**Background**

An automation brand sells online to machine builders and repair shops. It needs a compact 400 W, 200 V AC servo motor with built-in position feedback, for robot axes and small machines. Motors travel singly by parcel. Broken connectors and inaccurate feedback are the returns it fears most.

**Goals**

- 400 W at 3000 rpm: 1.27 Nm continuous and 3.82 Nm peak, from an amplifier giving 2.6 A and 7.7 A. Top speed 6000 rpm.
- Continuous rating held in 40 °C air on a 250 x 250 x 6 mm aluminium plate.
- 131,072 counts a turn, error under 3 arc minutes, and the angle within the turn known at power-on without movement.
- Shaft load of 245 N radially, 25 mm ahead of the mounting face, with 74 N axially, for 15,000 hours at 3000 rpm.
- Boxed, it survives 0.8 m drops on every face.
- Either connector can be exchanged without soldering inside the motor.

**Constraints**

- 60,000 a year; factory cost at most 95 dollars.
- Flange 60 mm square, pilot 50 h7 x 3 mm, four 5.5 mm holes on a 70 mm circle. M5 socket-head screws enter from the motor's side.
- Shaft 14 h6, ending 30 mm from the face, with a keyway 5 mm wide and 3 mm deep. Pilot and face true to the shaft within 0.04 mm.
- At most 115 mm behind the face, connectors included. The power connector and its seat may rise 45 mm from the axis; all else stays within the flange's square. Mass up to 1.4 kg.
- Existing cables: a four-way power plug for 1 mm pins at 3.7 mm pitch, held by two M2 screws, and a six-way IEEE 1394 encoder plug with two M2 screws 18 mm apart. The encoder gets 5 V, at most 150 mA, and answers on RS-485.
- IP65, except where the shaft leaves. 1500 V test between winding and earth; exposed metal bonded to earth.
- No brake. The amplifier provides overload protection.

---

## What the numbers ask for

400 W at 314 rad/s is 1.27 Nm. The side load stands well ahead of the front bearing, so that bearing carries more than the load itself. The flange and its screw heads fix the cross-section, which leaves length as the main freedom.

## How much stator fits inside a 60 mm square

The M5 heads are 8.5 mm wide, so the body is a cross with a channel of about 5.5 mm radius behind each screw. Four M3 bolts run through the lobes, 30.5 mm from the axis. With a 55.5 mm stator, 1.04 mm of frame remains between bolt hole and bore. I stop there.

The rotor is 28.3 mm over its magnets and 41 mm long. Rated torque then asks for 1.27 / (2 x 25.8 cm³) = 25 kPa of shear at its surface, and the peak 74 kPa. That calls for neodymium magnets and a small gap: 0.3 mm over a 0.15 mm glass wrap.

Twelve teeth and eight poles let every third coil join in series, all wound the same way. Ten poles would need reversed coils and raise the frequency at 6000 rpm from 400 to 500 Hz. Cogging repeats every 15 degrees, so the two magnet rows are offset by half of that, 7.5 degrees.

## Getting 62 turns onto each tooth

A one-piece stator wound by needle needs a lane about 2 mm wide in each slot. At its inner end the slot is only some 4 mm wide, so the lane takes nearly half. I divide the core instead. Wound bobbins slide from outside onto a star of teeth, and a yoke ring closes over the tooth ends. Both are stamped from 0.5 mm electrical steel, 82 sheets each.

Thin bridges of 0.5 mm hold the star together at the bore. They short some flux, which I accept for a round, one-piece bore. The bobbins are glass-filled PBT with open flanks; folded polyester film 0.19 mm thick insulates these, where a moulded wall would displace wire.

Four coils in series give 248 turns and 4 x 0.51 = 2.04 ohms a phase. I estimate 1.44 Nm at 2.6 A and 3.89 Nm at 7.7 A with warm magnets, still to be tested. Rated torque, with drag from iron and bearings, takes about 2.4 A, or 3 x 2.4² x 2.04 = 35 W in cold copper. Epoxy round the coil ends carries heat to the aluminium.

## A housing made for 60,000 a year

The frame has one section over 51 mm, so it is sawn from 6063 extrusion and bored. A casting would need draft over that length and conducts heat less well. It is shrunk over the stator with 0.1 mm interference. At 90 °C aluminium outgrows steel by 55.5 x 11e-6 x 70 = 0.04 mm, so the grip remains.

Flange, front plate, wiring housing and rear bracket have steps, bosses and pockets. Milling them from solid would work against the 95 dollar aim, so they are die-cast in A380 and turned only where they fit. The flange's pilot, face, bearing seat and lip are cut in one chucking, because the 0.04 mm runout depends on them. Spigots align the other pieces.

## Bearings for a load in front of the face

The bearing centres are 63.4 mm apart. The front one carries 245 x 95.1 / 63.4 = 368 N, the rear one 123 N. A wave washer pushes the rear ring forward with 100 N, so the 74 N thrust can't unload the pair.

With 174 N axially, the front bearing's equivalent load is 0.56 x 368 + 1.8 x 174 = 519 N. A 6202, rated about 7.65 kN, lasts (7650 / 519)³ million turns, or 17,800 hours. A 6002, at about 5.6 kN, gives about 7,000 hours on the same load and fails. The rear 6001, at 249 N and 5.1 kN, lasts about 48,000.

In its relief groove at the front bearing, the C45 shaft sees 123 x 59 / 306 mm³ = 24 MPa in bending. The groove may triple that; C45 endures some 250. The front outer ring lies between the flange's lip and the front plate. Three M2 screws at 0.09 Nm give about 3 x 225 = 675 N. If a drop reaches 100 g, a 0.3 kg rotor pulls with 294 N, plus the 100 N preload. The lip takes the opposite direction.

At 6000 rpm each 4.7 g magnet pulls outward with 23 N over 167 mm² of adhesive, or 0.14 MPa. The wrap is a second hold.

## Seventeen bits behind a warm motor

An on-axis magnetic sensor is shorter and cheaper, but such sensors are commonly wrong by a few tenths of a degree; 0.2 degrees is already 12 arc minutes. I use a glass disc with tracks of 512, 511 and 496 lines. Dividing 512 lines by 256 gives 131,072 counts, and the other two tracks identify the line at power-on. The detector gives only sines and cosines, so a 7 mm chip on the board above does the dividing.

An eccentricity of 0.003 mm at the 11 mm track radius costs 0.94 arc minutes. The disc is therefore centred under a camera while the shaft turns, then bonded to its brass hub. The hub stands on a shaft shoulder, which sets a 0.5 mm gap to the detector. The moulded housing and dust ring enclose the disc; the board above needs parts of the 125 °C grade.

## Power without leads

Soldered leads would have to be folded under the cover and unsoldered for a repair. Instead, a ring-shaped board joins the coils, and three silvered bronze forks stand on it in a moulded carrier. The power socket's 1 mm pins slide into them as the cover closes. Each phase slot is 0.8 mm wide, so each tine yields 0.1 mm and presses with roughly 4 N.

The earth fork is screwed to the bracket's bare deck and stands 0.7 mm higher, so it mates first. Bare joint faces and serrated washers under the through bolts carry the bond forward. A wall in the moulded cover separates this bay from the encoder, whose five short leads end in a latched plug. No cable moves.

## Building and repairing it

The bobbins are wound and slid on, the yoke follows, and the wiring board is soldered. The frame is shrunk on, the wiring housing fitted, and resin poured through its window. The finished rotor passes through the flange's 30.4 mm lip from the front. Stator, bracket and bolts follow, then the encoder, whose zero is stored before the cover closes.

For a repair, four screws free the cover, whose power pins leave the forks and whose encoder leads unplug as a set. Two outside screws then free either socket; a spare encoder socket comes with its leads.

## Check against the brief

- **Torque:** to be tested. The peak estimate has less than 2% in hand, before drag from iron and bearings. If it falls short, the stack must be lengthened.
- **Speed:** 3000 rpm to be tested at load. At 6000 rpm the line voltage is about 1.44 / 2.6 / 3 x 628 x 1.73 = 201 V, so a 200 V supply leaves nothing for torque. Missed unless the amplifier weakens the field. Fewer turns can't cure it, since the peak torque has less than 2% to spare, so I ask the buyer: does your amplifier weaken the field, or may the top speed be lower?
- **Heat:** to be tested. I estimate 60 W lost and a winding at 105 °C. Wire and resin are class F, but the polyester liners allow only about 130 °C. The winding has no sensor and relies on the amplifier's overload curve and, once the encoder can answer, the temperature that it reports.
- **Counts and power-on angle:** to be tested. The disc and the dividing chip allow 131,072, absolute within a turn. Turns aren't counted without power.
- **Angle error:** missed under a side load. Centring uses 0.94 of 3 arc minutes, and 0.01 mm of slide in the rear bearing's seat adds at least 0.01 / 11 = 0.00091 rad, or 3.1 arc minutes. That seat must fit closer.
- **Shaft load and life:** met by calculation for fatigue, 17,800 hours against 15,000; the grease's life in a warm motor is to be tested.
- **Drops:** to be tested.
- **Connector exchange:** met; only screws and a plug come undone.
- **Mounting and shaft sizes:** met: flange 60, pilot 49.99 x 3, holes 5.5 on 70, shaft 13.995 x 30, keyway 5 x 3 mm. **Runout:** to be tested. Play in three spigots and the rear seat adds up to 0.04 mm over 63.4 mm, or 0.038 mm across the face, so these fits must be closer.
- **Length:** met, 101.5 of 115 mm. **Connector height:** met, 39.8 of 45 mm, all else within the square. **Mass:** met, 1.2 of 1.4 kg.
- **Cables and encoder supply:** plug interfaces met, with 1 mm pins at 3.7 mm and M2 threads 18 mm apart; current to be tested. The RS-485 answer is missed: the dividing chip answers only to a clock on a second pair, and the cable has one pair. Before release, a small controller and an RS-485 driver must join the chip on the encoder board, within the same 150 mA. The model has neither.
- **IP65 and 1500 V:** to be tested. The shaft has no lip seal. **Earth bond:** missed at both sockets, to be tested elsewhere. The power socket's screws and inserts stand in plastic and aren't bonded; before release, all four must be tied to the earth pin. How the tie passes the phase pins inside a base only 1.2 mm thick, and lets no water in along it, has still to be worked out. The outer power pins are equally long, so earth-first there depends on the cable's plug. Before release, the earth pin must stand further out than the other three, by an amount to be tried in the existing plug. The model still has the unbonded screws and the equal pins. The encoder socket's shell has only a thin lead and needs an earth strap.
- **Brake and protection:** met; none is fitted, and overload stays with the amplifier.
- **Cost and volume:** not shown; prices and cycle times must be worked out before release. Castings, extrusion and the plug-in power connection serve it. The 24 film liners work against it unless an inserting machine folds them, and separate strips for star and yoke waste steel.

design.py (build123d, millimetres) builds the pieces and their assembly, and ends with product, the parts list, where each made piece names the folder of its shop programs. Its other words: bodies: what moves as one, the first standing still; joins: how the copies of a body hold; joints: a tree, each at 0 in the pose drawn; flexible: thin and springy; cables: drawn only; order: each copy with the way it comes from, and how far; show: about six seconds of the product at work; stands: false if it is held, hung or bolted down; mounted: what a wall, door or bench holds; in_place: wound, tied or threaded where it sits; carries: the load of its use; yearly: how many are made in a year; spec: the ratings, loads, sizes and flows of such a product; drives: what moves each axis; tools: tool points with their payload. Part 1 of 2:

FILE: design.py
"""400 W AC servo motor with a 60 mm flange: 12 slots, 8 poles, 17-bit optical encoder.

Round pieces are built along z, which points from the shaft's tip to the cover, with y up.
A station is a distance behind the flange's mounting face.
"""
import math

from build123d import *


# ---- Mounting face: the usual 60 mm servo flange, 4 x M5 on a 70 circle, pilot 50 h7
SIDE = 60
FLANGE_T, FLANGE_R, FACE_R, PARTING = 6, 4.5, 5.1, 2.3
MOUNT_D, MOUNT_PCD = 5.5, 70
PILOT_D, PILOT_H, PILOT_BORE = 49.99, 3, 47.6

# ---- Body: a cross-shaped outline, with a channel behind each mounting screw
LOBE, CHANNEL_R = 19.3, 5.4
NECK, FRAME_L, HOUSING_L, BRACKET_L, BODY_L = 10.5, 51, 8.5, 5.5, 98.5
NECK_R, FRAME_R, BRACKET_R, COVER_R = 2.5, 1, 2, 2.5
FRAME_INSET, BRACKET_INSET, COVER_INSET = 0.15, 0.25, 0.35
LOBE_HOLE = (26.2, 15.6)
BOLT_D, BOLT_CLEAR, NOTCH_FLOOR, BOLT_NOTCH_R = 3, 3.4, 1.3, 3.1
BOLT_L, BOLT_SEAT, SPOT_D, LOCK_T = 67, 1.1, 6.1, 0.4  # 6 mm of thread in the flange
BOLT_HEAD_D, BOLT_KEY, BOLT_KEY_DEPTH, BOLT_THREAD = 5.5, 2.5, 1.6, 12  # the head of ISO 4762 M3
BOLT_TAP_DEPTH, BOLT_DRILL_DEPTH, LOBE_CORE_DEPTH = 8.2, 9, 6.5
DOWEL_AT, DOWEL_D, DOWEL_SEAT, DOWEL_CLEAR = (-27.5, 12), 2.5, 2.48, 2.6
FRONT_DOWEL_L, REAR_DOWEL_L, DOWEL_OUT, DOWEL_DEPTH = 8, 14, 3, 4
DIMPLE_D, DIMPLE_DEPTH, DIMPLE_X, DIMPLE_Z = 2, 0.2, 8, 49.4
LEAD_IN, SPIGOT_PLAY, PLATE_PLAY, STOCK = 0.4, 0.02, 0.04, 0.5
CAST_DRAFT, CORE_DRAFT, MOULD_DRAFT, CAST_R = 1.5, 3, 0.6, 0.6
GASKET_T, GASKET_GAP = 1, 0.8  # 40 Shore A, squeezed by a fifth against hard stops

FRAME_TOP, COVER_TOP = SIDE / 2 - FRAME_INSET, SIDE / 2 - COVER_INSET
AT_FRAME = NECK
AT_HOUSING = AT_FRAME + FRAME_L
AT_BRACKET = AT_HOUSING + HOUSING_L
AT_GASKET = AT_BRACKET + BRACKET_L
AT_COVER = AT_GASKET + GASKET_GAP
COVER_L = BODY_L - AT_COVER

# ---- Front end
PLATE_D, PLATE_T, PLATE_BORE, AT_PLATE = 47.2, 1.5, 15.6, 0.3
PLATE_BOSS_D, PLATE_BOSS_H, PLATE_STEP_D, PLATE_STEP_H = 37, 1, 30, 0.3
FRONT_PCD, FRONT_SCREW_D, FRONT_HEAD_D, FRONT_CLEAR = 42.5, 2, 3.8, 2.4
FRONT_SCREW_L, FRONT_TAP_DEPTH, FRONT_DRILL_DEPTH = 6, 5.4, 6.4
CUP_H, CUP_BORE, CUP_DEPTH = 0.9, 29.6, 1
NIP = 0.2  # the plate stands this far off the recess's floor, so that its screws clamp the narrowest outer ring too
FRONT_BEARING = (15, 35, 11, 21.4)  # 6202, C3: bore, outside, width, inner ring
REAR_BEARING = (12, 28, 8, 17.1)  # 6001, C3
SEAT_FIT, LIP_BORE, LIP_T, LIP_D, AT_FLANGE_END = 0.01, 30.4, 1.3, 37, 12  # the rotor passes through the lip
POCKET_IN, POCKET_OUT, POCKET_FLOOR, POCKET_BOSS_R = 20.6, 24.8, 3.5, 3.9
WAVE_OD, WAVE_ID, WAVE_T, WAVE_H, WAVE_PRESS = 27.6, 23, 0.5, 1.4, 0.15  # 2.15 high when free, 100 N as fitted
AT_RECESS = AT_PLATE + NIP
AT_FRONT_BEARING = AT_PLATE + CUP_H
AT_LIP = AT_FRONT_BEARING + FRONT_BEARING[2]

# ---- Stator: a star of teeth in a yoke ring, so that wound bobbins slide on from outside
TEETH, SHEET_T, SHEETS, AT_STACK = 12, 0.5, 82, 18.4  # sheets are counted off to the stack's height, within 0.25
STATOR_D, STATOR_BORE, SHRINK_FIT, FRAME_BORE = 55.5, 29.2, 0.1, 54
FRONT_GROWTH, REAR_GROWTH = 0.02, 0.06  # the stator widens the frame's two seats by this much, and their spigots are turned to suit
TOOTH_W, TOOTH_ROOT, TOOTH_END, YOKE_IN = 4.2, 15.1, 25.5, 24.8
BRIDGE, BRIDGE_W, PUNCH_R, TONGUE_PLAY, TONGUE_GAP = 0.5, 2.2, 0.3, 0.12, 0.02
BOBBIN_PLAY, STACK_PLAY, CHEEK, CHEEK_END, FORMER_END, FORMER_R = 0.1, 0.8, 0.8, 3.8, 1.5, 0.7
POST_T, POST_W, POST_END, REST_W, REST_END = 1.6, 6.4, 4.2, 1.6, 6.2  # holds a coil's pins, and the wiring board rests on it
COIL_PIN_D, COIL_PIN_Y, COIL_PIN_FOOT, COIL_PIN_END, COIL_HOLE = 0.6, 2.1, 1.4, 7.9, 0.85
FILM_T, FILM_R, FILM_END, PHASE_GAP = 0.19, 0.2, 1, 0.05  # the slot liners
WIRE_D, LAYERS = 0.53, (14, 13, 13, 10, 7, 4, 1)  # nested layers from the tooth outward, 0.6 over the enamel
POTTING_FRONT, POTTING_CAP, POTTING_GAP = 6, 1.3, 0.4
WIRING_T, WIRING_OD, WIRING_ID, FIRST_TOOTH = 1.2, 53.3, 35.2, 75
TURNS = sum(LAYERS)
STACK = SHEETS * SHEET_T
PITCH = 360 / TEETH
AT_STACK_END = AT_STACK + STACK
AT_WIRING = AT_STACK_END + REST_END
BOBBIN_OUT = YOKE_IN - BOBBIN_PLAY
COIL_PAD = (BOBBIN_OUT + POST_T / 2, COIL_PIN_Y)

# ---- Rotor and shaft; shaft end 14 h6 with a DIN 6885 keyway 5 x 3
SHAFT_D, SHAFT_OUT, SHAFT_STEP, TIP_CHAMFER, STEP_CHAMFER = 13.995, 30, 3, 0.5, 0.2
KEY_W, KEY_DEPTH, KEY_L = 5, 3, 22.5
CENTRE_D, CENTRE_MOUTH, CENTRE_DEPTH = 1.6, 2.5, 3
COLLAR_D, CORE_SEAT, REAR_COLLAR_D, NECK_D, STUB_D = 18.5, 16, 15, 9, 5.98
BEARING_FIT, CORE_FIT, RELIEF_W, RELIEF_DEPTH = 0.01, 0.035, 1.1, 0.2
FLAT_DEPTH, FLAT_L = 0.7, 4.6
POLES, CORE_D, MAGNET_D, MAGNET_EDGE, MAGNET_ARC, CROWN_ARC = 8, 21.3, 28.3, 2, 44, 22
ROW_SKEW, WRAP_T = 7.5, 0.15

# ---- Wiring housing and the lid over its window
HOUSING_SPIGOT, HOUSING_THROAT, THROAT_L = 1.3, 53.6, 1
LID_AT, LID_W, LID_L, LID_R = (-3.4, 5), 23.4, 4.6, 0.9
LID_SUNK, LID_T, LID_PLAY = 0.3, 0.9, 0.1
LID_FACING, FACING_DEPTH = (26.4, 6), 0.3
WINDOW_W, WINDOW_L, LID_RIB = 16, 2, 0.8

# ---- Rear bracket
BRACKET_SPIGOT, BRACKET_BOSS_D, BRACKET_BOSS_H, BRACKET_WEB = 1.5, 33, 3.4, 3
BRACKET_POCKET_D, BRACKET_BORE, DECK_D, DECK_H, RIB_W, RIB_ANGLE = 51.7, 20, 50.7, 2, 2, 75
EARTH_R, EARTH_ANGLE, EARTH_D = 22.3, 147, 3
EARTH_DOWEL_ANGLE, EARTH_DOWEL_L, EARTH_DOWEL_OUT = 160, 6, 1.5  # keeps the earth contact from turning under its screw
AT_REAR_BEARING = AT_GASKET - WAVE_H - REAR_BEARING[2]
AT_DECK = AT_GASKET + DECK_H

# ---- Encoder
BASE_T, BASE_BORE, BASE_PILOT_H, BASE_PILOT_PLAY, LUG_R, LUG_D = 2, 16.6, 1.2, 0.06, 20.8, 5.2
BASE_SCREW_R, BASE_SCREWS, BOARD_SCREWS, ENCODER_SCREW_D = 21.4, (0, 215), (30, 180, 300), 2
DUST_ID, DUST_OD, DUST_H, ENCODER_TOP = 36, 38.4, 9.3, 15.1  # flat on top, where it passes the power bay
TRACK_R, DISC_D, DISC_T, DISC_GAP, CENTRING_ROOM = 11, 26, 1, 0.5, 0.1
HUB_D, HUB_FLANGE_D, HUB_FLANGE_T, HUB_L, HUB_BORE = 11, 14, 1.2, 7.2, 6
SET_SCREW_D, SET_SCREW_L, SET_SCREW_Z = 2.5, 3, 4.8
SUB_T, SUB_IN, SUB_OUT, SUB_FROM, SUB_TO = 0.8, 7.4, 17.7, 198, 300
PEGS, PEG_D, PEG_HOLE, CHIP_W, CHIP_H = ((15.4, 292), (10.4, 209)), 1.55, 1.6, 5, 0.9
LINK_R, LINK_ANGLE, LINK_PINS, LINK_PITCH, LINK_HOLE = 14.9, 228, 10, 1.27, 0.65
LINK_W, LINK_PIN, LINK_WAY, LINK_SOCKET_H, LINK_DEEP, LINK_TAIL, LINK_GAP = 2.1, 0.4, 0.6, 4.3, 4, 2.3, 0.3
LED_D, LED_FLANGE_D, LED_FLANGE_T, LED_L, LED_PITCH, LED_HOLE = 4.7, 5.4, 0.4, 5.2, 2.54, 0.9  # TO-46 can with a lens
LED_GAP = 0.3  # the emitter is soldered on over a shim, so that its metal can stands clear of both pads
BOARD_D, BOARD_T, BOARD_HOLE = 47.4, 1.2, 2.2
HEADER_AT, SIGNALS, SIGNAL_PITCH, SIGNAL_D = (12, -1), 5, 1.25, 0.7
DIVIDER_AT, DIVIDER_W = (-10, 0), 7  # the chip that divides the tracks' lines
AT_SUB = AT_DECK + BASE_T
AT_DISC = AT_SUB + SUB_T + CHIP_H + DISC_GAP
AT_HUB = AT_DISC - HUB_FLANGE_T  # the shaft's shoulder, on which the hub sits
AT_BOARD = AT_SUB + DUST_H
SHAFT_END = AT_HUB + HUB_L

# ---- Cover and sockets
COVER_DRAFT, COVER_EDGE_R, RECESS_AT, RECESS_DEPTH = 0.8, 0.8, (11.4, 22.6), 6.5
COVER_WALL, COVER_BORE, BAY_W, COVER_CORE_D = 2, 51, 19.2, 4.2
COVER_SCREW_D, COVER_SCREW_L, COVER_CLEAR, STOP_D = 2.5, 20, 3.3, 5.4
PEDESTAL_X, PEDESTAL_Z, PEDESTAL_W, PEDESTAL_L, PEDESTAL_TOP = -8.1, 7.6, 19.5, 14.6, 33.9
SOCKET_W, SOCKET_L, SOCKET_T, SOCKET_H = 16.8, 12.2, 1.2, 7.1
TOWER = [(-8.2, -5.8), (-3.8, -5.8), (-3.8, -2.1), (8.2, -2.1), (8.2, 6), (-4.1, 6), (-4.1, 2.7), (-8.2, 2.7)]
MOUTH = [(-7, -1.1), (7, -1.1), (7, 1.7), (3.8, 1.7), (3.8, 5), (-3.1, 5), (-3.1, 1.7), (-7, 1.7)]
INSERTS, INSERT_D, INSERT_L = ((-6, -3.6), (6, 3.9)), 3, 4
SOCKET_SCREWS, SOCKET_SCREW_D, SOCKET_SCREW_L = ((6.2, -4.1), (-6.2, 4.5)), 1.7, 5
KEYS, KEY_NOTCH, KEY_NOTCH_DEPTH, PEDESTAL_EDGE_R = ((-7.1, 1.6), (7.1, 1.6)), 1, 1.5, 0.4
WAYS, WAY_PITCH, WAY_Y, PIN_D, CONTACT_DROP = 4, 3.7, 0.3, 1, 14.6
TAIL_W, TAIL_L, TAIL_H, TAIL_PLAY, SEAL_W, GROOVE_W = 14, 2.9, 10.5, 0.15, 1, 1.35
SEAL_T, SEAL_GAP = 1.5, 1.2  # both sockets' gaskets, thicker since they lie against mouldings
SOCKET_SEAT = PEDESTAL_TOP - SOCKET_T
PEDESTAL_FLOOR = SOCKET_SEAT - SEAL_GAP

# ---- Encoder socket: IEEE 1394 six-way, with two M2 threads for the plug's screws
PORT_Y, PORT_W, PORT_H, PORT_SHELL, PORT_DEPTH = 8.5, 12, 6.4, 0.4, 8
PORT_FLANGE, PORT_LOCKS, PORT_LOCK_D, PORT_EARS, EAR_W, EAR_T = (22, 11.2, 3), 18, 2, 26, 4.4, 1.3
PORT_PLAY, PORT_SEAL_W, PORT_GROOVE_W, PORT_COLLAR, PORT_SCREW_D, PORT_SCREW_L = 0.1, 1.1, 1.65, 2.8, 2, 5

# ---- Power bay: four forks, into which the power socket's pins slide as the cover goes on
FORK_Y, FORK_T, FORK_SLOT, TINE_W, TINE_L, FORK_NOSE, FORK_MOUTH = 19.3, 0.61, 0.8, 0.7, 5.2, 2, 1.4
SHANK_W, SHANK_HOLE, TERMINAL_HOLE, BARB_W, BARB_L = 1, 1.15, 1.3, 1.8, 1
CARRIER_W, CARRIER_H, CARRIER_BASE, TUNNEL_W, TUNNEL_H, PIN_WAY = 12.3, 3.6, 6.5, 2.85, 1.45, 1.8
BARRIER = 2  # the carrier's walls stand this far beyond the phases' forks, and part them from each other and from the earth
EARTH_LEAD, EARTH_BEND_R, EARTH_ROOT = 0.7, 1.9, 16.4  # the earth's fork is longer: it mates first and parts last
EARTH_SLOT = 0.65  # narrower than the phases' slots, since the earth's tines are softer
WALL_Y, WALL_T, WALL_GAP = 16.2, 1.4, 1  # the cover's wall between the power bay and the encoder
AT_CARRIER = AT_WIRING + WIRING_T
AT_PINS = AT_COVER + PEDESTAL_Z + WAY_Y


def polar(radius, angle):
    return radius * math.cos(math.radians(angle)), radius * math.sin(math.radians(angle))


def turned(point, angle):
    """The point (x, y, ...) turned about the axis."""
    c, s = polar(1, angle)
    return point[0] * c - point[1] * s, point[0] * s + point[1] * c, *point[2:]


def lean(depth, draft):
    return depth * math.tan(math.radians(draft))


def level(z):
    return Plane.XY.offset(z)


def on_top(y):
    """A plane on the body's top, whose second coordinate is -z."""
    return Plane(origin=(0, y, 0), x_dir=(1, 0, 0), z_dir=(0, 1, 0))


UP = (Align.CENTER, Align.CENTER, Align.MIN)
DOWN = (Align.CENTER, Align.CENTER, Align.MAX)
QUARTERS = (0, 90, 180, 270)
BOLTS = [turned(LOBE_HOLE, a) for a in QUARTERS]
COVER_SCREWS = [turned(LOBE_HOLE[::-1], a) for a in QUARTERS]
MOUNTS = [polar(MOUNT_PCD / 2, a + 45) for a in QUARTERS]
FRONT_SCREWS = [polar(FRONT_PCD / 2, a) for a in (90, 210, 330)]
TOOTH_ANGLES = [FIRST_TOOTH + k * PITCH for k in range(TEETH)]
COIL_PADS = [[turned((COIL_PAD[0], side * COIL_PAD[1]), a) for side in (-1, 1)] for a in TOOTH_ANGLES]
BASE_HOLES = [polar(BASE_SCREW_R, a) for a in BASE_SCREWS]
BOARD_HOLES = [polar(LUG_R, a) for a in BOARD_SCREWS]
PEG_HOLES = [polar(*peg) for peg in PEGS]
LINK_HOLES = [turned((LINK_R, (k - (LINK_PINS - 1) / 2) * LINK_PITCH), LINK_ANGLE) for k in range(LINK_PINS)]
# Sine and cosine of the master track, both ways; of the nonius and the segment track; and the supply
LINK_NETS = ["GND", "SIN_S", "COS_S", "SIN_N", "COS_N", "SIN_MN", "SIN_MP", "COS_MN", "COS_MP", "+5V"]
LED_HOLES = [(side * LED_PITCH / 2, -TRACK_R) for side in (-1, 1)]
CONTACTS = [((k - (WAYS - 1) / 2) * WAY_PITCH, WAY_Y) for k in range(WAYS)]
*TERMINALS, EARTH_FORK = [(PEDESTAL_X - x, FORK_Y) for x, _ in CONTACTS]
SIGNAL_X = [(k - (SIGNALS - 1) / 2) * SIGNAL_PITCH for k in range(SIGNALS)]
EARTH_AT, EARTH_DOWEL_AT = polar(EARTH_R, EARTH_ANGLE), polar(EARTH_R, EARTH_DOWEL_ANGLE)


def half_section(points):
    """Sketch through (radius, z) points, to be revolved about z."""
    with BuildSketch(Plane.XZ) as sketch:
        Polygon(*points, align=None)
    return sketch.sketch


def body_outline(z, corner, inset=0):
    """The cross-shaped section that neck, frame, housing, bracket and cover share."""
    with BuildSketch(level(z)) as sketch:
        Rectangle(SIDE - 2 * inset, 2 * (LOBE - inset))
        Rectangle(2 * (LOBE - inset), SIDE - 2 * inset)
        fillet([v for v in sketch.vertices() if max(abs(v.X), abs(v.Y)) > LOBE + 1], corner)
        fillet([v for v in sketch.vertices() if abs(abs(v.X) - abs(v.Y)) < 0.01], CHANNEL_R + inset)
    return sketch.sketch


def rounded_outline(corners, z=0):
    """Sketch through (x, y, corner radius) points."""
    with BuildSketch(level(z)) as sketch:
        Polygon(*[c[:2] for c in corners], align=None)
        for radius in {c[2] for c in corners} - {0}:
            spots = [Vector(c[:2]) for c in corners if c[2] == radius]
            fillet([v for v in sketch.vertices() if any((Vector(v) - s).length < 1e-6 for s in spots)], radius)
    return sketch.sketch


def rounded_box(z, place, width, height, radius):
    with BuildSketch(level(z)) as sketch:
        with Locations(place):
            RectangleRounded(width, height, radius)
    return sketch.sketch


def circles(plane, places, diameter):
    with BuildSketch(plane) as sketch:
        with Locations(*places):
            Circle(diameter / 2)
    return sketch.sketch


def sector(z, inner, outer, start, end):
    with BuildSketch(level(z)) as sketch:
        with BuildLine():
            ThreePointArc(*[polar(outer, a) for a in (start, (start + end) / 2, end)])
            Line(polar(outer, end), polar(inner, end))
            ThreePointArc(*[polar(inner, a) for a in (end, (start + end) / 2, start)])
            Line(polar(inner, start), polar(outer, start))
        make_face()
    return sketch.sketch


def drafted(sketch, amount, angle, end_radius=0):
    """The sketch extruded, narrowing by the draft angle as it goes, and rounded at its far end."""
    with BuildPart() as solid:
        for face in sketch.faces():
            way = face.normal_at() * math.copysign(1, amount)
            prism = Solid.extrude(face, way * abs(amount))
            add(prism.draft([f for f in prism.faces() if abs(f.normal_at().dot(way)) < 0.01], Plane(face.center(), z_dir=way), angle))
        if end_radius:
            fillet(solid.edges().group_by(Axis((0, 0, 0), way))[-1], end_radius)
    return solid.part


def ring(builder, z, radius):
    """The full circle about the axis that lies nearest to this height and radius."""
    rings = [e for e in builder.edges().filter_by(GeomType.CIRCLE) if e.is_closed]
    return min(rings, key=lambda e: abs(e.arc_center.Z - z) + abs(e.radius - radius))


def drilled(diameter, depth):
    """A blind hole from z = 0 down, with the point of a 140 degree drill."""
    with BuildPart() as hole:
        revolve(half_section([(0, 0), (0, -depth - lean(diameter / 2, 20)), (diameter / 2, -depth), (diameter / 2, 0)]), Axis.Z)
    return hole.part


# ---------------------------------------------------------------- housing

FLANGE_FRONT = [(PILOT_D / 2 - 0.25, -PILOT_H), (PILOT_D / 2, -PILOT_H + 0.25), (PILOT_D / 2, 0)]
FRONT_SEAT_R, FLANGE_SPIGOT_R = (FRONT_BEARING[1] - SEAT_FIT) / 2, (FRAME_BORE + FRONT_GROWTH - SPIGOT_PLAY) / 2
AT_LIP_END = AT_LIP + LIP_T
LIP_FOOT = LIP_D / 2 + AT_LIP_END - AT_FLANGE_END
FLANGE_BORE = [(PILOT_BORE / 2 + 0.25, -PILOT_H), (PILOT_BORE / 2, -PILOT_H + 0.25), (PILOT_BORE / 2, AT_RECESS),
               (FRONT_SEAT_R + 0.3, AT_RECESS), (FRONT_SEAT_R, AT_RECESS + 0.3), (FRONT_SEAT_R, AT_LIP),
               (LIP_BORE / 2 + 0.3, AT_LIP), (LIP_BORE / 2, AT_LIP + 0.3), (LIP_BORE / 2, AT_LIP_END)]
FLANGE_REAR = [(LIP_D / 2, AT_LIP_END), (LIP_FOOT, AT_FLANGE_END), (FLANGE_SPIGOT_R - LEAD_IN, AT_FLANGE_END),
               (FLANGE_SPIGOT_R, AT_FLANGE_END - LEAD_IN), (FLANGE_SPIGOT_R, NECK)]


def flange_pockets():
    """Three pockets between the screw bosses"""
    with BuildSketch(level(AT_FLANGE_END + STOCK)) as sketch:
        Circle(POCKET_OUT)
        Circle(POCKET_IN, mode=Mode.SUBTRACT)
        with Locations(*FRONT_SCREWS):
            Circle(POCKET_BOSS_R, mode=Mode.SUBTRACT)
        fillet([v for v in sketch.vertices() if abs(v.Y) > 1], 1.4)
    return sketch.sketch


def flange_casting():
    """The two dies' corners differ, which leaves a ledge at the parting."""
    front, rear, top = -PILOT_H - STOCK, AT_FLANGE_END + STOCK, AT_LIP_END + STOCK
    seat, lip, hub = FRONT_SEAT_R - STOCK, LIP_BORE / 2 - STOCK, FRAME_BORE / 2 + STOCK
    with BuildPart() as casting:
        add(drafted(rounded_box(PARTING, (0, 0), SIDE, SIDE, FACE_R), -PARTING - STOCK, CAST_DRAFT))
        add(drafted(rounded_box(PARTING, (0, 0), SIDE, SIDE, FLANGE_R), FLANGE_T - PARTING, CAST_DRAFT, CAST_R))
        add(drafted(body_outline(PARTING, NECK_R), NECK + STOCK - PARTING, CAST_DRAFT))
        revolve(half_section([(0, front), (PILOT_D / 2 + STOCK - 0.2, front), (PILOT_D / 2 + STOCK, 0), (hub, NECK), (hub - 0.2, rear),
                              (LIP_FOOT + 0.2, rear), (LIP_D / 2 + 0.2, top), (0, top)]), Axis.Z)
        revolve(half_section([(0, front), (PILOT_BORE / 2 - STOCK + 0.2, front), (PILOT_BORE / 2 - STOCK, AT_RECESS - STOCK), (seat + 0.25, AT_RECESS - STOCK),
                              (seat - 0.25, AT_LIP - STOCK), (lip + 0.1, AT_LIP - STOCK), (lip - 0.1, top), (0, top)]), Axis.Z, mode=Mode.SUBTRACT)
        fillet([ring(casting, AT_RECESS - STOCK, PILOT_BORE / 2 - STOCK), ring(casting, -STOCK, PILOT_D / 2 + STOCK), ring(casting, NECK + STOCK, hub),
                ring(casting, AT_LIP - STOCK, seat)], CAST_R)
        add(drafted(flange_pockets(), POCKET_FLOOR - rear, CORE_DRAFT, CAST_R), mode=Mode.SUBTRACT)
        for places, diameter in ((BOLTS, BOLT_D - 0.5), (COVER_SCREWS, BOLT_CLEAR)):  # cored lobes
            add(drafted(circles(level(NECK + STOCK), places, diameter), -LOBE_CORE_DEPTH, CORE_DRAFT), mode=Mode.SUBTRACT)
        add(drafted(circles(level(-STOCK), MOUNTS, MOUNT_D - STOCK), FLANGE_T + STOCK, CORE_DRAFT), mode=Mode.SUBTRACT)
    return casting.part


def make_flange():
    with BuildPart() as flange:
        add(flange_casting())
        revolve(half_section([(0, -NECK), (SIDE, -NECK), (SIDE, 0), *FLANGE_FRONT[::-1], *FLANGE_BORE, *FLANGE_REAR,
                              (SIDE, NECK), (SIDE, 2 * NECK), (0, 2 * NECK)]), Axis.Z, mode=Mode.SUBTRACT)
        with Locations(*[Pos(*p) * Rot(180, 0, 0) for p in MOUNTS]):
            CounterSinkHole(MOUNT_D / 2, MOUNT_D / 2 + 0.3, FLANGE_T, 90)
        extrude(circles(level(AT_RECESS), FRONT_SCREWS, FRONT_SCREW_D), amount=FRONT_TAP_DEPTH, mode=Mode.SUBTRACT)
        with Locations(*[Pos(*p, AT_RECESS) * Rot(180, 0, 0) for p in FRONT_SCREWS]):
            add(drilled(FRONT_SCREW_D - 0.4, FRONT_DRILL_DEPTH), mode=Mode.SUBTRACT)
        extrude(circles(level(NECK), BOLTS, BOLT_D), amount=-BOLT_TAP_DEPTH, mode=Mode.SUBTRACT)
        with Locations(*[(*p, NECK) for p in BOLTS]):
            add(drilled(BOLT_D - 0.5, BOLT_DRILL_DEPTH), mode=Mode.SUBTRACT)
        with Locations((*DOWEL_AT, NECK)):
            add(drilled(DOWEL_SEAT, FRONT_DOWEL_L - DOWEL_OUT + 1), mode=Mode.SUBTRACT)
    return flange.part


PLATE_SPIGOT_R = FRONT_SEAT_R - PLATE_PLAY / 2
PLATE_REAR = [(PLATE_SPIGOT_R - 0.2, CUP_H), (PLATE_SPIGOT_R, CUP_H - 0.2), (PLATE_SPIGOT_R, 0)]
PLATE_TOP = -PLATE_T - PLATE_BOSS_H - PLATE_STEP_H


def front_plate_casting():
    boss = -PLATE_T - PLATE_BOSS_H
    with BuildPart() as casting:
        revolve(half_section([(PLATE_BORE / 2 - STOCK, PLATE_TOP), (PLATE_STEP_D / 2 - PLATE_STEP_H, PLATE_TOP), (PLATE_STEP_D / 2, boss),
                              (PLATE_BOSS_D / 2 - 0.6, boss), (PLATE_BOSS_D / 2, -PLATE_T), (PLATE_D / 2 - 0.1, -PLATE_T), (PLATE_D / 2, STOCK),
                              (PLATE_SPIGOT_R + STOCK, STOCK), (PLATE_SPIGOT_R + STOCK - 0.1, CUP_H + STOCK), (CUP_BORE / 2, CUP_H + STOCK),
                              (CUP_BORE / 2 - 0.3, -CUP_DEPTH), (PLATE_BORE / 2 - STOCK + 0.2, -CUP_DEPTH)]), Axis.Z)
        fillet([ring(casting, boss, PLATE_BOSS_D / 2), ring(casting, -CUP_DEPTH, CUP_BORE / 2)], 0.8)
    return casting.part


def make_front_plate():
    with BuildPart() as plate:
        add(front_plate_casting())
        revolve(half_section([(0, CUP_H), *PLATE_REAR, (PLATE_D, 0), (PLATE_D, NECK), (0, NECK)]), Axis.Z, mode=Mode.SUBTRACT)
        Cylinder(PLATE_BORE / 2, NECK, mode=Mode.SUBTRACT)
        with Locations(*[Pos(*p, -PLATE_T) * Rot(180, 0, 0) for p in FRONT_SCREWS]):
            CounterSinkHole(FRONT_CLEAR / 2, FRONT_HEAD_D / 2, PLATE_T, 90)
    return plate.part


FRAME_INSIDE = [(STATOR_D / 2 + 0.3, FRAME_L), (STATOR_D / 2, FRAME_L - 0.3), (STATOR_D / 2, AT_STACK - AT_FRAME),
                (FRAME_BORE / 2, AT_STACK - AT_FRAME), (FRAME_BORE / 2, LEAD_IN), (FRAME_BORE / 2 + LEAD_IN, 0)]


def make_frame():
    with BuildPart() as frame:
        extrude(body_outline(0, FRAME_R, FRAME_INSET), amount=FRAME_L)
        extrude(circles(level(0), BOLTS + COVER_SCREWS, BOLT_CLEAR), amount=FRAME_L, mode=Mode.SUBTRACT)
        revolve(half_section([(0, FRAME_L), *FRAME_INSIDE, (0, 0)]), Axis.Z, mode=Mode.SUBTRACT)
        with Locations(Pos(*DOWEL_AT, FRAME_L), Pos(*DOWEL_AT, 0) * Rot(180, 0, 0)):
            add(drilled(DOWEL_CLEAR, DOWEL_DEPTH), mode=Mode.SUBTRACT)
        extrude(circles(on_top(FRAME_TOP), [(-DIMPLE_X, -DIMPLE_Z), (DIMPLE_X, -DIMPLE_Z)], DIMPLE_D), amount=-DIMPLE_DEPTH, mode=Mode.SUBTRACT)
    return frame.part


SPIGOT_R = (STATOR_D - SPIGOT_PLAY) / 2
HOUSING_SPIGOT_R = SPIGOT_R + REAR_GROWTH / 2
HOUSING_FRONT = [(HOUSING_SPIGOT_R - 0.3, -HOUSING_SPIGOT), (HOUSING_SPIGOT_R, -HOUSING_SPIGOT + 0.3), (HOUSING_SPIGOT_R, 0)]
HOUSING_INSIDE = [(STATOR_D / 2 + LEAD_IN, HOUSING_L), (STATOR_D / 2, HOUSING_L - LEAD_IN), (STATOR_D / 2, THROAT_L + 1),
                  (HOUSING_THROAT / 2, THROAT_L), (HOUSING_THROAT / 2, -HOUSING_SPIGOT)]


def wiring_housing_casting():
    front, rear = -HOUSING_SPIGOT - STOCK, HOUSING_L + STOCK
    with BuildPart() as casting:
        add(drafted(body_outline(rear, FRAME_R, FRAME_INSET), -STOCK - rear, 1))
        add(drafted(circles(level(0), [(0, 0)], STATOR_D + 2 * STOCK), front, CORE_DRAFT))
        revolve(half_section([(0, front), (HOUSING_THROAT / 2 - STOCK, front), (HOUSING_THROAT / 2 - STOCK + 0.2, THROAT_L + 0.4),
                              (STATOR_D / 2 - STOCK - 0.2, THROAT_L + 1.4), (STATOR_D / 2 - STOCK + 0.2, rear), (0, rear)]), Axis.Z, mode=Mode.SUBTRACT)
        add(drafted(circles(level(rear), BOLTS + COVER_SCREWS, BOLT_CLEAR - 0.2), -STOCK - rear, 2), mode=Mode.SUBTRACT)
    return casting.part


def lid_outline(y, width, length, radius):
    with BuildSketch(on_top(y)) as sketch:
        with Locations((LID_AT[0], -LID_AT[1])):
            RectangleRounded(width, length, radius)
    return sketch.sketch


def make_wiring_housing():
    with BuildPart() as housing:
        add(wiring_housing_casting())
        revolve(half_section([(0, -NECK), (SIDE, -NECK), (SIDE, 0), *HOUSING_FRONT[::-1], *HOUSING_INSIDE[::-1],
                              (SIDE, HOUSING_L), (SIDE, 2 * NECK), (0, 2 * NECK)]), Axis.Z, mode=Mode.SUBTRACT)
        extrude(circles(level(0), BOLTS, BOLT_CLEAR), amount=HOUSING_L, mode=Mode.SUBTRACT)
        extrude(circles(level(0), [DOWEL_AT], DOWEL_SEAT), amount=HOUSING_L, mode=Mode.SUBTRACT)
        extrude(lid_outline(FRAME_TOP, *LID_FACING, LID_R), amount=-FACING_DEPTH, mode=Mode.SUBTRACT)
        extrude(lid_outline(FRAME_TOP, LID_W, LID_L, LID_R), amount=-LID_SUNK - LID_T, mode=Mode.SUBTRACT)
        extrude(lid_outline(FRAME_TOP, WINDOW_W, WINDOW_L, LID_R), amount=-6, mode=Mode.SUBTRACT)
    return housing.part


def make_window_lid():
    with BuildPart() as lid:
        with BuildSketch():
            RectangleRounded(LID_W - 2 * LID_PLAY, LID_L - 2 * LID_PLAY, LID_R)
        extrude(amount=LID_T, taper=2)
        with BuildSketch():
            SlotOverall(WINDOW_W - 0.4, 0.6 * LID_T)
        extrude(amount=-LID_RIB, taper=3)
    return lid.part


DECK = BRACKET_L + DECK_H
BRACKET_DOWEL_DEPTH = REAR_DOWEL_L - DOWEL_OUT - HOUSING_L + 1
REAR_SEAT_R = REAR_BEARING[1] / 2 + 0.01  # a sliding fit, so that the wave washer can move the ring
BRACKET_FRONT = [(SPIGOT_R - LEAD_IN, -BRACKET_SPIGOT), (SPIGOT_R, -BRACKET_SPIGOT + LEAD_IN), (SPIGOT_R, 0)]
BRACKET_INSIDE = [(REAR_SEAT_R + LEAD_IN, -BRACKET_BOSS_H), (REAR_SEAT_R, -BRACKET_BOSS_H + LEAD_IN), (REAR_SEAT_R, BRACKET_L),
                  (BRACKET_BORE / 2, BRACKET_L), (BRACKET_BORE / 2, DECK - 0.3), (BRACKET_BORE / 2 + 0.3, DECK)]
BRACKET_REAR = [(DECK_D / 2 - LEAD_IN, DECK), (DECK_D / 2, DECK - LEAD_IN), (DECK_D / 2, BRACKET_L)]


def corner_notches(z, corner, radius):
    """Four notches that open the corner of every second lobe, from this inner corner outward."""
    with BuildSketch(level(z)) as sketch:
        for angle in QUARTERS:
            with Locations(turned((corner[0] + 6, corner[1] + 6), angle)):
                RectangleRounded(12, 12, radius)
    return sketch.sketch


def rear_bracket_casting():
    rear, seat = DECK + STOCK, REAR_SEAT_R - STOCK
    with BuildPart() as casting:
        add(drafted(body_outline(-STOCK, BRACKET_R, BRACKET_INSET), BRACKET_L + 2 * STOCK, CAST_DRAFT))
        revolve(half_section([(0, -BRACKET_SPIGOT), (SPIGOT_R + STOCK - 0.1, -BRACKET_SPIGOT), (SPIGOT_R + STOCK, 0),
                              (DECK_D / 2 + STOCK, BRACKET_L), (DECK_D / 2 + STOCK - 0.2, rear), (0, rear)]), Axis.Z)
        add(drafted(circles(level(-BRACKET_SPIGOT), [(0, 0)], BRACKET_POCKET_D), BRACKET_SPIGOT + BRACKET_WEB, 4), mode=Mode.SUBTRACT)
        add(drafted(circles(level(BRACKET_WEB), [(0, 0)], BRACKET_BOSS_D + 0.6), -BRACKET_WEB - BRACKET_BOSS_H, CORE_DRAFT))
        fillet(casting.edges().filter_by_position(Axis.Z, BRACKET_WEB - 0.01, BRACKET_WEB + 0.01).filter_by(GeomType.CIRCLE), CAST_R)
        with BuildSketch(level(BRACKET_WEB)):
            with PolarLocations((BRACKET_BOSS_D + BRACKET_POCKET_D) / 4, 3, RIB_ANGLE):
                Rectangle(10, RIB_W + 0.4)
        extrude(amount=-BRACKET_WEB, taper=4)
        revolve(half_section([(0, -BRACKET_BOSS_H), (seat + 0.25, -BRACKET_BOSS_H), (seat - 0.2, BRACKET_L - STOCK),
                              (BRACKET_BORE / 2 - STOCK + 0.1, BRACKET_L - STOCK), (BRACKET_BORE / 2 - STOCK - 0.2, rear), (0, rear)]), Axis.Z, mode=Mode.SUBTRACT)
        fillet([ring(casting, BRACKET_L - STOCK, seat), ring(casting, -STOCK, SPIGOT_R + STOCK), ring(casting, BRACKET_L + STOCK, DECK_D / 2 + STOCK)], CAST_R)
        add(drafted(corner_notches(NOTCH_FLOOR, [c - BOLT_NOTCH_R for c in LOBE_HOLE], BOLT_NOTCH_R), BRACKET_L - NOTCH_FLOOR + STOCK, -CORE_DRAFT), mode=Mode.SUBTRACT)
        window = rounded_box(rear, TERMINALS[1], CARRIER_W + 0.1, CARRIER_H + 0.1, 0.8)  # its draft leads the contact carrier in
        add(drafted(window, BRACKET_WEB - 1 - rear, -CORE_DRAFT), mode=Mode.SUBTRACT)
    return casting.part


def make_rear_bracket():
    with BuildPart() as bracket:
        add(rear_bracket_casting())
        revolve(half_section([(0, -NECK), (BRACKET_FRONT[0][0], -NECK), *BRACKET_FRONT, (SIDE, 0), (SIDE, -2 * NECK), (0, -2 * NECK)]), Axis.Z, mode=Mode.SUBTRACT)
        revolve(half_section([(0, -BRACKET_BOSS_H), *BRACKET_INSIDE, *BRACKET_REAR, (SIDE, BRACKET_L), (SIDE, NECK), (0, NECK)]), Axis.Z, mode=Mode.SUBTRACT)
        for places, diameter in ((BOLTS, BOLT_CLEAR), (COVER_SCREWS, COVER_SCREW_D), (BASE_HOLES + BOARD_HOLES, ENCODER_SCREW_D),
                                 ([EARTH_AT], EARTH_D), ([EARTH_DOWEL_AT], DOWEL_SEAT)):
            extrude(circles(level(0), places, diameter), amount=DECK, mode=Mode.SUBTRACT)
        extrude(circles(level(BOLT_SEAT), BOLTS, SPOT_D), amount=NOTCH_FLOOR - BOLT_SEAT, mode=Mode.SUBTRACT)  # bare seats for the earth washers
        with Locations(Pos(*DOWEL_AT) * Rot(180, 0, 0)):  # blind, so that the gasket's land stays whole
            add(drilled(DOWEL_CLEAR, BRACKET_DOWEL_DEPTH), mode=Mode.SUBTRACT)
    return bracket.part


# ---------------------------------------------------------------- stator

def star_corners():
    """Twelve teeth, whose tips hang together by thin bridges."""
    floor = turned((STATOR_BORE / 2 + BRIDGE, -BRIDGE_W / 2), PITCH / 2)
    half = [(TOOTH_END, TOOTH_W / 2, PUNCH_R), (TOOTH_ROOT, TOOTH_W / 2, PUNCH_R), (*floor, PUNCH_R)]
    tooth = [(x, -y, r) for x, y, r in half[::-1]] + half
    return [turned(corner, k * PITCH) for k in range(TEETH) for corner in tooth]


def yoke_corners():
    """Twelve flats for the bobbins, each with a groove for its tooth's end."""
    groove = (TOOTH_W + TONGUE_PLAY) / 2
    flat = [(YOKE_IN, -groove, PUNCH_R), (TOOTH_END + TONGUE_GAP, -groove, PUNCH_R), (TOOTH_END + TONGUE_GAP, groove, PUNCH_R),
            (YOKE_IN, groove, PUNCH_R), (YOKE_IN, lean(YOKE_IN, PITCH / 2), 1)]
    return [turned(corner, k * PITCH) for k in range(TEETH) for corner in flat]


def make_tooth_lamination():
    with BuildPart() as sheet:
        extrude(rounded_outline(star_corners()), amount=SHEET_T, dir=(0, 0, 1))
        Cylinder(STATOR_BORE / 2, 4 * SHEET_T, mode=Mode.SUBTRACT)
    return sheet.part


def make_yoke_lamination():
    with BuildPart() as sheet:
        extrude(circles(level(0), [(0, 0)], STATOR_D + SHRINK_FIT), amount=SHEET_T)
        extrude(rounded_outline(yoke_corners()), amount=SHEET_T, dir=(0, 0, 1), mode=Mode.SUBTRACT)
    return sheet.part


FORMER_W, FORMER_L = TOOTH_W + BOBBIN_PLAY, STACK + 2 * FORMER_END
LINER_IN, LINER_L = TOOTH_ROOT + CHEEK, STACK + 2 * FILM_END
COIL_IN, COIL_OUT, COIL_BORE = LINER_IN + FILM_T, BOBBIN_OUT - FILM_T, FORMER_W + 2 * FILM_T
FLAP_END = COIL_IN + 0.3


def slot_side(x, films=0):
    """How far a pole reaches from its tooth's middle at this distance from the axis, less so many films."""
    return lean(x, PITCH / 2) - (PHASE_GAP + films * FILM_T) / math.cos(math.radians(PITCH / 2))


def across_tooth(x, width, length, radius=0):
    with BuildSketch(Plane.YZ.offset(x)) as sketch:
        RectangleRounded(width, length, radius) if radius else Rectangle(width, length)
    return sketch.sketch


def bobbin_window():
    return drafted(across_tooth(LINER_IN, FORMER_W, STACK + STACK_PLAY), -CHEEK, -5)


def make_bobbin():
    """Lies along x about the middle of its tooth: a cheek, a former over each end of the stack, and the post. Its flanks are open, for the liners."""
    post, root = (BOBBIN_OUT, BOBBIN_OUT + POST_T), (STACK + STACK_PLAY) / 2
    plates = [((TOOTH_ROOT, LINER_IN), (-STACK / 2 - CHEEK_END, STACK / 2 + CHEEK_END), 2 * slot_side(TOOTH_ROOT)),
              (post, (root, STACK / 2 + POST_END), POST_W), (post, (root, STACK / 2 + REST_END), REST_W)]
    with BuildPart() as bobbin:
        extrude(across_tooth(TOOTH_ROOT + CHEEK / 2, FORMER_W, FORMER_L, FORMER_R), amount=BOBBIN_OUT - TOOTH_ROOT - CHEEK / 2)
        Box(2 * BOBBIN_OUT, FORMER_W, 2 * root, mode=Mode.SUBTRACT)
        for (x0, x1), (z0, z1), width in plates:
            with BuildSketch(Plane.XZ):
                with Locations((x0, z0)):
                    Rectangle(x1 - x0, z1 - z0, align=Align.MIN)
            extrude(amount=width / 2, both=True)
        add(bobbin_window(), mode=Mode.SUBTRACT)
        add(coil_pins(), mode=Mode.SUBTRACT)
    return bobbin.part


def pin_places(z, diameter):
    return circles(level(z), [(COIL_PAD[0], side * COIL_PAD[1]) for side in (-1, 1)], diameter)


def make_coil_pin():
    with BuildPart() as pin:
        Cylinder(COIL_PIN_D / 2, COIL_PIN_END - COIL_PIN_FOOT, align=UP)
        chamfer(pin.edges().filter_by(GeomType.CIRCLE), 0.2)
    return pin.part


def coil_pins():
    return Compound([Pos(COIL_PAD[0], side * COIL_PAD[1], STACK / 2 + COIL_PIN_FOOT) * make_coil_pin() for side in (-1, 1)])


def make_slot_liner():
    """Film folded round one side of a coil: against the cheek, the tooth, the yoke and the next phase."""
    base, outer, tip = FORMER_W / 2, FILM_R + FILM_T, slot_side(LINER_IN)
    flap = (FLAP_END, slot_side(FLAP_END))
    under = [c + n for c, n in zip(flap, polar(FILM_T, PITCH / 2 - 90))]
    section = [(LINER_IN, tip, 0), (LINER_IN, base, outer), (BOBBIN_OUT, base, outer), (BOBBIN_OUT, slot_side(BOBBIN_OUT), outer), (*flap, 0), (*under, 0),
               (COIL_OUT, slot_side(COIL_OUT, 1), FILM_R), (COIL_OUT, base + FILM_T, FILM_R), (COIL_IN, base + FILM_T, FILM_R), (COIL_IN, tip, 0)]
    with BuildPart() as liner:
        extrude(rounded_outline(section), amount=LINER_L / 2, both=True)
    return liner.part


def coil_envelope():
    builds = [(x, slot_side(x, 1) - COIL_BORE / 2) for x in (COIL_IN, COIL_OUT)]
    with BuildPart() as envelope:
        loft([across_tooth(x, COIL_BORE + 2 * build, FORMER_L + 2 * build, FORMER_R + build) for x, build in builds])
    return envelope.part


def coil_ends():
    """Both ends of the wire, each wrapped twice round its pin."""
    with BuildPart() as ends:
        extrude(pin_places(STACK / 2 + POST_END, COIL_PIN_D + 2 * WIRE_D), amount=2 * WIRE_D)
        leads = [(side * COIL_PAD[1], STACK / 2 + POST_END + WIRE_D) for side in (-1, 1)]
        extrude(circles(Plane.YZ.offset(COIL_PAD[0]), leads, WIRE_D), amount=-POST_T)
    return ends.part


def make_coil():
    """Wound on a mandrel and bonded by a pulse of current; the turns are drawn as one body"""
    with BuildPart() as coil:
        add([coil_envelope(), coil_ends()])
        extrude(pin_places(STACK / 2, COIL_PIN_D), amount=COIL_PIN_END, mode=Mode.SUBTRACT)
        extrude(across_tooth(TOOTH_ROOT, COIL_BORE, FORMER_L, FORMER_R), amount=BOBBIN_OUT - TOOTH_ROOT, mode=Mode.SUBTRACT)
        with BuildSketch():  # the liners' ends, and their rounded folds
            Rectangle(2 * BOBBIN_OUT, COIL_BORE)
            with Locations(*[(x, y) for side in (-1, 1) for x, y in ((COIL_IN, side * COIL_BORE / 2), (COIL_OUT, side * COIL_BORE / 2), (COIL_OUT, side * slot_side(COIL_OUT, 1)))]):
                Circle(FILM_R + 0.05)
        extrude(amount=LINER_L / 2, both=True, mode=Mode.SUBTRACT)
    return coil.part


def potting(section):
    """Resin round the coil ends, from the stack's end face up and out to the aluminium. It fills the slots too, which isn't drawn"""
    with BuildPart() as resin:
        revolve(half_section(section), Axis.Z)
        with Locations(*[Rot(0, 0, a) * Pos(0, 0, -STACK / 2) for a in TOOTH_ANGLES]):
            add(coil_envelope(), mode=Mode.SUBTRACT)
        with BuildSketch():
            with PolarLocations(TOOTH_ROOT + CHEEK / 2, TEETH, FIRST_TOOTH):
                Rectangle(CHEEK, 2 * slot_side(TOOTH_ROOT))
        extrude(amount=CHEEK_END, mode=Mode.SUBTRACT)
        with BuildSketch():  # the ends of the formers and liners
            RegularPolygon(BOBBIN_OUT, TEETH, major_radius=False, rotation=FIRST_TOOTH + PITCH / 2)
            RegularPolygon(LINER_IN, TEETH, major_radius=False, rotation=FIRST_TOOTH + PITCH / 2, mode=Mode.SUBTRACT)
        extrude(amount=FORMER_END, mode=Mode.SUBTRACT)
    return resin.part


def make_front_potting():
    bore, over_lip = STATOR_BORE / 2, AT_STACK - AT_LIP_END - POTTING_GAP
    return potting([(bore, 0), (FRAME_BORE / 2, 0), (FRAME_BORE / 2, POTTING_FRONT), (LIP_FOOT + 0.2, POTTING_FRONT), (LIP_D / 2 + 0.2, over_lip), (bore, over_lip)])

def make_rear_potting():
    """It closes over the wiring board, so that no live metal is bare in the motor."""
    bore, wall, boss = STATOR_BORE / 2, STATOR_D / 2, WIRING_ID / 2 - POTTING_GAP
    board, housing = REST_END + WIRING_T, AT_HOUSING - AT_STACK_END
    spigot, throat, top = housing - HOUSING_SPIGOT, housing + THROAT_L, board + POTTING_CAP
    with BuildPart() as resin:
        add(potting([(bore, 0), (wall, 0), (wall, spigot), (HOUSING_THROAT / 2, spigot), (HOUSING_THROAT / 2, throat), (wall, throat + 1), (wall, top),
                     (boss, top), (boss, REST_END), (bore, REST_END)]))
        with Locations((0, 0, REST_END)):
            add(tube(WIRING_ID, WIRING_OD, WIRING_T), mode=Mode.SUBTRACT)
        with BuildSketch(level(STACK_PLAY / 2)):  # the posts, with the wire's ends
            with PolarLocations(BOBBIN_OUT + POST_T / 2 - 0.25, TEETH, FIRST_TOOTH):
                Rectangle(POST_T + 0.6, POST_W)
        extrude(amount=REST_END - STACK_PLAY / 2, mode=Mode.SUBTRACT)
        extrude(circles(level(board), [p for pair in COIL_PADS for p in pair], COIL_PIN_D), amount=COIL_PIN_END - board, mode=Mode.SUBTRACT)
        extrude(rounded_box(board, TERMINALS[1], CARRIER_W + 0.2, CARRIER_H, 0.8), amount=POTTING_CAP, mode=Mode.SUBTRACT)
    return resin.part


def make_wiring_board():
    with BuildPart() as board:
        with BuildSketch():
            Circle(WIRING_OD / 2)
            Circle(WIRING_ID / 2, mode=Mode.SUBTRACT)
            with Locations(*[p for pair in COIL_PADS for p in pair]):
                Circle(COIL_HOLE / 2, mode=Mode.SUBTRACT)
            with Locations(*TERMINALS):
                Circle(TERMINAL_HOLE / 2, mode=Mode.SUBTRACT)
        extrude(amount=WIRING_T)
    return board.part


# ---------------------------------------------------------------- power bay

PIN_REACH = AT_PINS - AT_CARRIER
FORK_HALF = FORK_SLOT / 2 + TINE_W


def tine(tip, slot=FORK_SLOT):
    """The end of a fork's right tine, from outside to inside: (across, along, corner radius)."""
    return [(FORK_HALF, tip - 1.3, 0), (FORK_HALF + 0.1, tip, 0.2), (FORK_MOUTH / 2, tip, 0.2), (slot / 2, tip - 1.3, 0.5)]


def both_sides(half):
    return half + [(-x, y, r) for x, y, r in half[::-1]]


def phase_contact_corners():
    """A solder tail, a shoulder, a neck that lets the fork follow its pin, and the fork."""
    shank, root = SHANK_W / 2, PIN_REACH - TINE_L
    return both_sides([(shank - 0.25, -WIRING_T, 0), (shank, 0.4 - WIRING_T, 0), (shank, CARRIER_BASE, 0), (BARB_W / 2, CARRIER_BASE, 0),
                       (BARB_W / 2, CARRIER_BASE + BARB_L, 0.3), (shank, CARRIER_BASE + BARB_L + 0.4, 0.3), (shank, root - 1.6, 0.3), (FORK_HALF, root - 0.8, 0.3),
                       *tine(PIN_REACH + FORK_NOSE), (FORK_SLOT / 2, root, 0.3)])


def make_phase_contact():
    """Lies flat along y; its slot is 0.2 narrower than the pin."""
    with BuildPart() as contact:
        extrude(rounded_outline(phase_contact_corners()), amount=FORK_T, dir=(0, 0, 1))
    return contact.part


CARRIER_L = PIN_REACH + FORK_NOSE + BARRIER
CARRIER_WAYS = [(k * WAY_PITCH, 0) for k in (-1, 0, 1)]


def make_contact_carrier():
    """Stands on the wiring board and reaches through the rear bracket, with a tunnel for each phase."""
    with BuildPart() as carrier:
        add(drafted(rounded_box(0, (0, 0), CARRIER_W, CARRIER_H, 0.8), CARRIER_L, MOULD_DRAFT))
        chamfer(carrier.edges().group_by(Axis.Z)[-1], 0.3)
        for place in CARRIER_WAYS:
            add(drafted(rounded_box(CARRIER_L, place, TUNNEL_W, TUNNEL_H, 0.3), CARRIER_BASE - CARRIER_L, MOULD_DRAFT), mode=Mode.SUBTRACT)
            add(drafted(rounded_box(CARRIER_L, place, PIN_WAY + 0.4, 2 * CARRIER_H, 0.3), PIN_REACH - 1.3 - CARRIER_L, 3), mode=Mode.SUBTRACT)
        extrude(circles(level(0), CARRIER_WAYS, SHANK_HOLE), amount=CARRIER_BASE, mode=Mode.SUBTRACT)
    return carrier.part


EARTH_BEND_Y, EARTH_BEND_Z = FORK_Y - FORK_T / 2 - EARTH_BEND_R, FORK_T + EARTH_BEND_R
EARTH_TIP = AT_PINS - AT_DECK + FORK_NOSE + EARTH_LEAD
EARTH_HOLES = [(EARTH_AT, EARTH_D + 0.2), (EARTH_DOWEL_AT, DOWEL_D + 0.05)]


def earth_foot_corners():
    """The foot, from the left tine's bend round to the right one's; the slot runs on into it, so that the tines are long."""
    x, inner, outer = EARTH_FORK[0], EARTH_R - 2.7, EARTH_R + 2.6
    return [(x - FORK_HALF, EARTH_BEND_Y, 0), (x - FORK_HALF, EARTH_ROOT, 0.5), (*polar(outer, EARTH_ANGLE - 6), 2), (*polar(outer, EARTH_ANGLE + 5), 4),
            (*polar(outer, EARTH_DOWEL_ANGLE + 7), 1), (*polar(inner, EARTH_DOWEL_ANGLE + 8), 1), (*polar(inner, EARTH_ANGLE), 4),
            (x + FORK_HALF, EARTH_ROOT - 1, 1), (x + FORK_HALF, EARTH_BEND_Y, 0)]


def make_earth_contact():
    """Its foot lies on the deck, and its fork stands up beside the phases' forks."""
    x = EARTH_FORK[0]
    slot = [(x + EARTH_SLOT / 2, EARTH_BEND_Y, 0), (x + EARTH_SLOT / 2, EARTH_ROOT, 0.3), (x - EARTH_SLOT / 2, EARTH_ROOT, 0.3), (x - EARTH_SLOT / 2, EARTH_BEND_Y, 0)]
    with BuildPart() as contact:
        extrude(rounded_outline(earth_foot_corners() + slot), amount=FORK_T, dir=(0, 0, 1))
        for place, diameter in EARTH_HOLES:
            extrude(circles(level(0), [place], diameter), amount=FORK_T, mode=Mode.SUBTRACT)
        revolve(contact.faces().filter_by(Plane.XZ).group_by(Axis.Y)[-1], Axis((0, EARTH_BEND_Y, EARTH_BEND_Z), (1, 0, 0)), 90)
        for side in (-1, 1):
            corners = [(FORK_HALF, EARTH_BEND_Z, 0), *tine(EARTH_TIP, EARTH_SLOT), (EARTH_SLOT / 2, EARTH_BEND_Z, 0)]
            upright = Plane.XZ.offset(-FORK_Y - FORK_T / 2) * rounded_outline([(x + side * u, v, r) for u, v, r in corners])
            extrude(upright, amount=FORK_T, dir=(0, -1, 0))
    return contact.part


# ---------------------------------------------------------------- rotor

FRONT_JOURNAL, REAR_JOURNAL = FRONT_BEARING[0] + BEARING_FIT, REAR_BEARING[0] + BEARING_FIT
CORE_JOURNAL = CORE_SEAT + CORE_FIT
AT_JOURNAL_END = AT_REAR_BEARING + REAR_BEARING[2] + 0.5
SHAFT_FRONT = [(SHAFT_D / 2 - TIP_CHAMFER, -SHAFT_OUT), (SHAFT_D / 2, -SHAFT_OUT + TIP_CHAMFER), (SHAFT_D / 2, -SHAFT_STEP),
               (FRONT_JOURNAL / 2 - STEP_CHAMFER, -SHAFT_STEP), (FRONT_JOURNAL / 2, -SHAFT_STEP + STEP_CHAMFER), (FRONT_JOURNAL / 2, AT_LIP), (COLLAR_D / 2, AT_LIP)]
SHAFT_REAR = [(STUB_D / 2 - 0.3, SHAFT_END), (STUB_D / 2, SHAFT_END - 0.3), (STUB_D / 2, AT_HUB), (NECK_D / 2, AT_HUB), (NECK_D / 2, AT_JOURNAL_END),
              (REAR_JOURNAL / 2 - 0.3, AT_JOURNAL_END), (REAR_JOURNAL / 2, AT_JOURNAL_END - 0.5), (REAR_JOURNAL / 2, AT_REAR_BEARING),
              (REAR_COLLAR_D / 2, AT_REAR_BEARING), (REAR_COLLAR_D / 2, AT_STACK_END + 1), (CORE_JOURNAL / 2, AT_STACK_END),
              (CORE_JOURNAL / 2, AT_STACK), (COLLAR_D / 2, AT_STACK)]
RELIEFS = [(FRONT_JOURNAL, AT_LIP - RELIEF_W), (CORE_JOURNAL, AT_STACK), (REAR_JOURNAL, AT_REAR_BEARING), (STUB_D, AT_HUB)]


def make_shaft():
    with BuildPart() as shaft:
        revolve(half_section([(0, -SHAFT_OUT), *SHAFT_FRONT, *SHAFT_REAR[::-1], (0, SHAFT_END)]), Axis.Z)
        for diameter, z in RELIEFS:  # run-outs for the grinding wheel
            floor = diameter / 2 - RELIEF_DEPTH
            revolve(half_section([(floor, z), (floor + 1, z), (floor + 1, z + RELIEF_W), (floor, z + RELIEF_W)]), Axis.Z, mode=Mode.SUBTRACT)
        with Locations(Pos(0, 0, SHAFT_END), Pos(0, 0, -SHAFT_OUT) * Rot(180, 0, 0)):
            add(drilled(CENTRE_D, CENTRE_DEPTH), mode=Mode.SUBTRACT)
            CounterSinkHole(CENTRE_D / 2, CENTRE_MOUTH / 2, CENTRE_DEPTH, 60)
        with BuildSketch(Plane.YZ.offset(SHAFT_D / 2 - KEY_DEPTH)):
            with Locations((0, -SHAFT_OUT)):
                SlotOverall(2 * KEY_L, KEY_W, rotation=90)
        extrude(amount=KEY_DEPTH, mode=Mode.SUBTRACT)
        with Locations((STUB_D / 2 - FLAT_DEPTH, 0, SHAFT_END)):
            Box(STUB_D, STUB_D, FLAT_L, align=(Align.MIN, Align.CENTER, Align.MAX), mode=Mode.SUBTRACT)
    return shaft.part


def make_rotor_core():
    with BuildPart() as core:
        with BuildSketch():
            Circle(CORE_D / 2)
            Circle(CORE_SEAT / 2, mode=Mode.SUBTRACT)
        extrude(amount=STACK)
        chamfer(core.edges().filter_by(GeomType.CIRCLE), LEAD_IN)
    return core.part


def make_magnet():
    """A loaf: thin edges make the flux nearly a sine. The rotor is magnetised after bonding, north and south in turn."""
    seat, crown = CORE_D / 2 + 0.02, MAGNET_D / 2
    with BuildPart() as magnet:
        with BuildSketch():
            with BuildLine():
                ThreePointArc(polar(seat, -MAGNET_ARC / 2), (seat, 0), polar(seat, MAGNET_ARC / 2))
                ThreePointArc(polar(crown, -CROWN_ARC / 2), (crown, 0), polar(crown, CROWN_ARC / 2))
                for side in (-1, 1):
                    edge = polar(seat + MAGNET_EDGE, side * MAGNET_ARC / 2)
                    Line(polar(seat, side * MAGNET_ARC / 2), edge)
                    TangentArc(polar(crown, side * CROWN_ARC / 2), edge, tangent=polar(1, side * (90 + CROWN_ARC / 2)))
            make_face()
        extrude(amount=STACK / 2 - 0.1)
    return magnet.part


def tube(inside, outside, length):
    with BuildPart() as sleeve:
        with BuildSketch():
            Circle(outside / 2)
            Circle(inside / 2, mode=Mode.SUBTRACT)
        extrude(amount=length)
    return sleeve.part


def make_magnet_wrap():
    return tube(MAGNET_D, MAGNET_D + 2 * WRAP_T, STACK)


def ball_track(bore, outside, width, play=0):
    with BuildPart() as track:
        with Locations((0, 0, width / 2)):
            Torus((bore + outside) / 4, 0.15 * (outside - bore) + play)
    return track.part
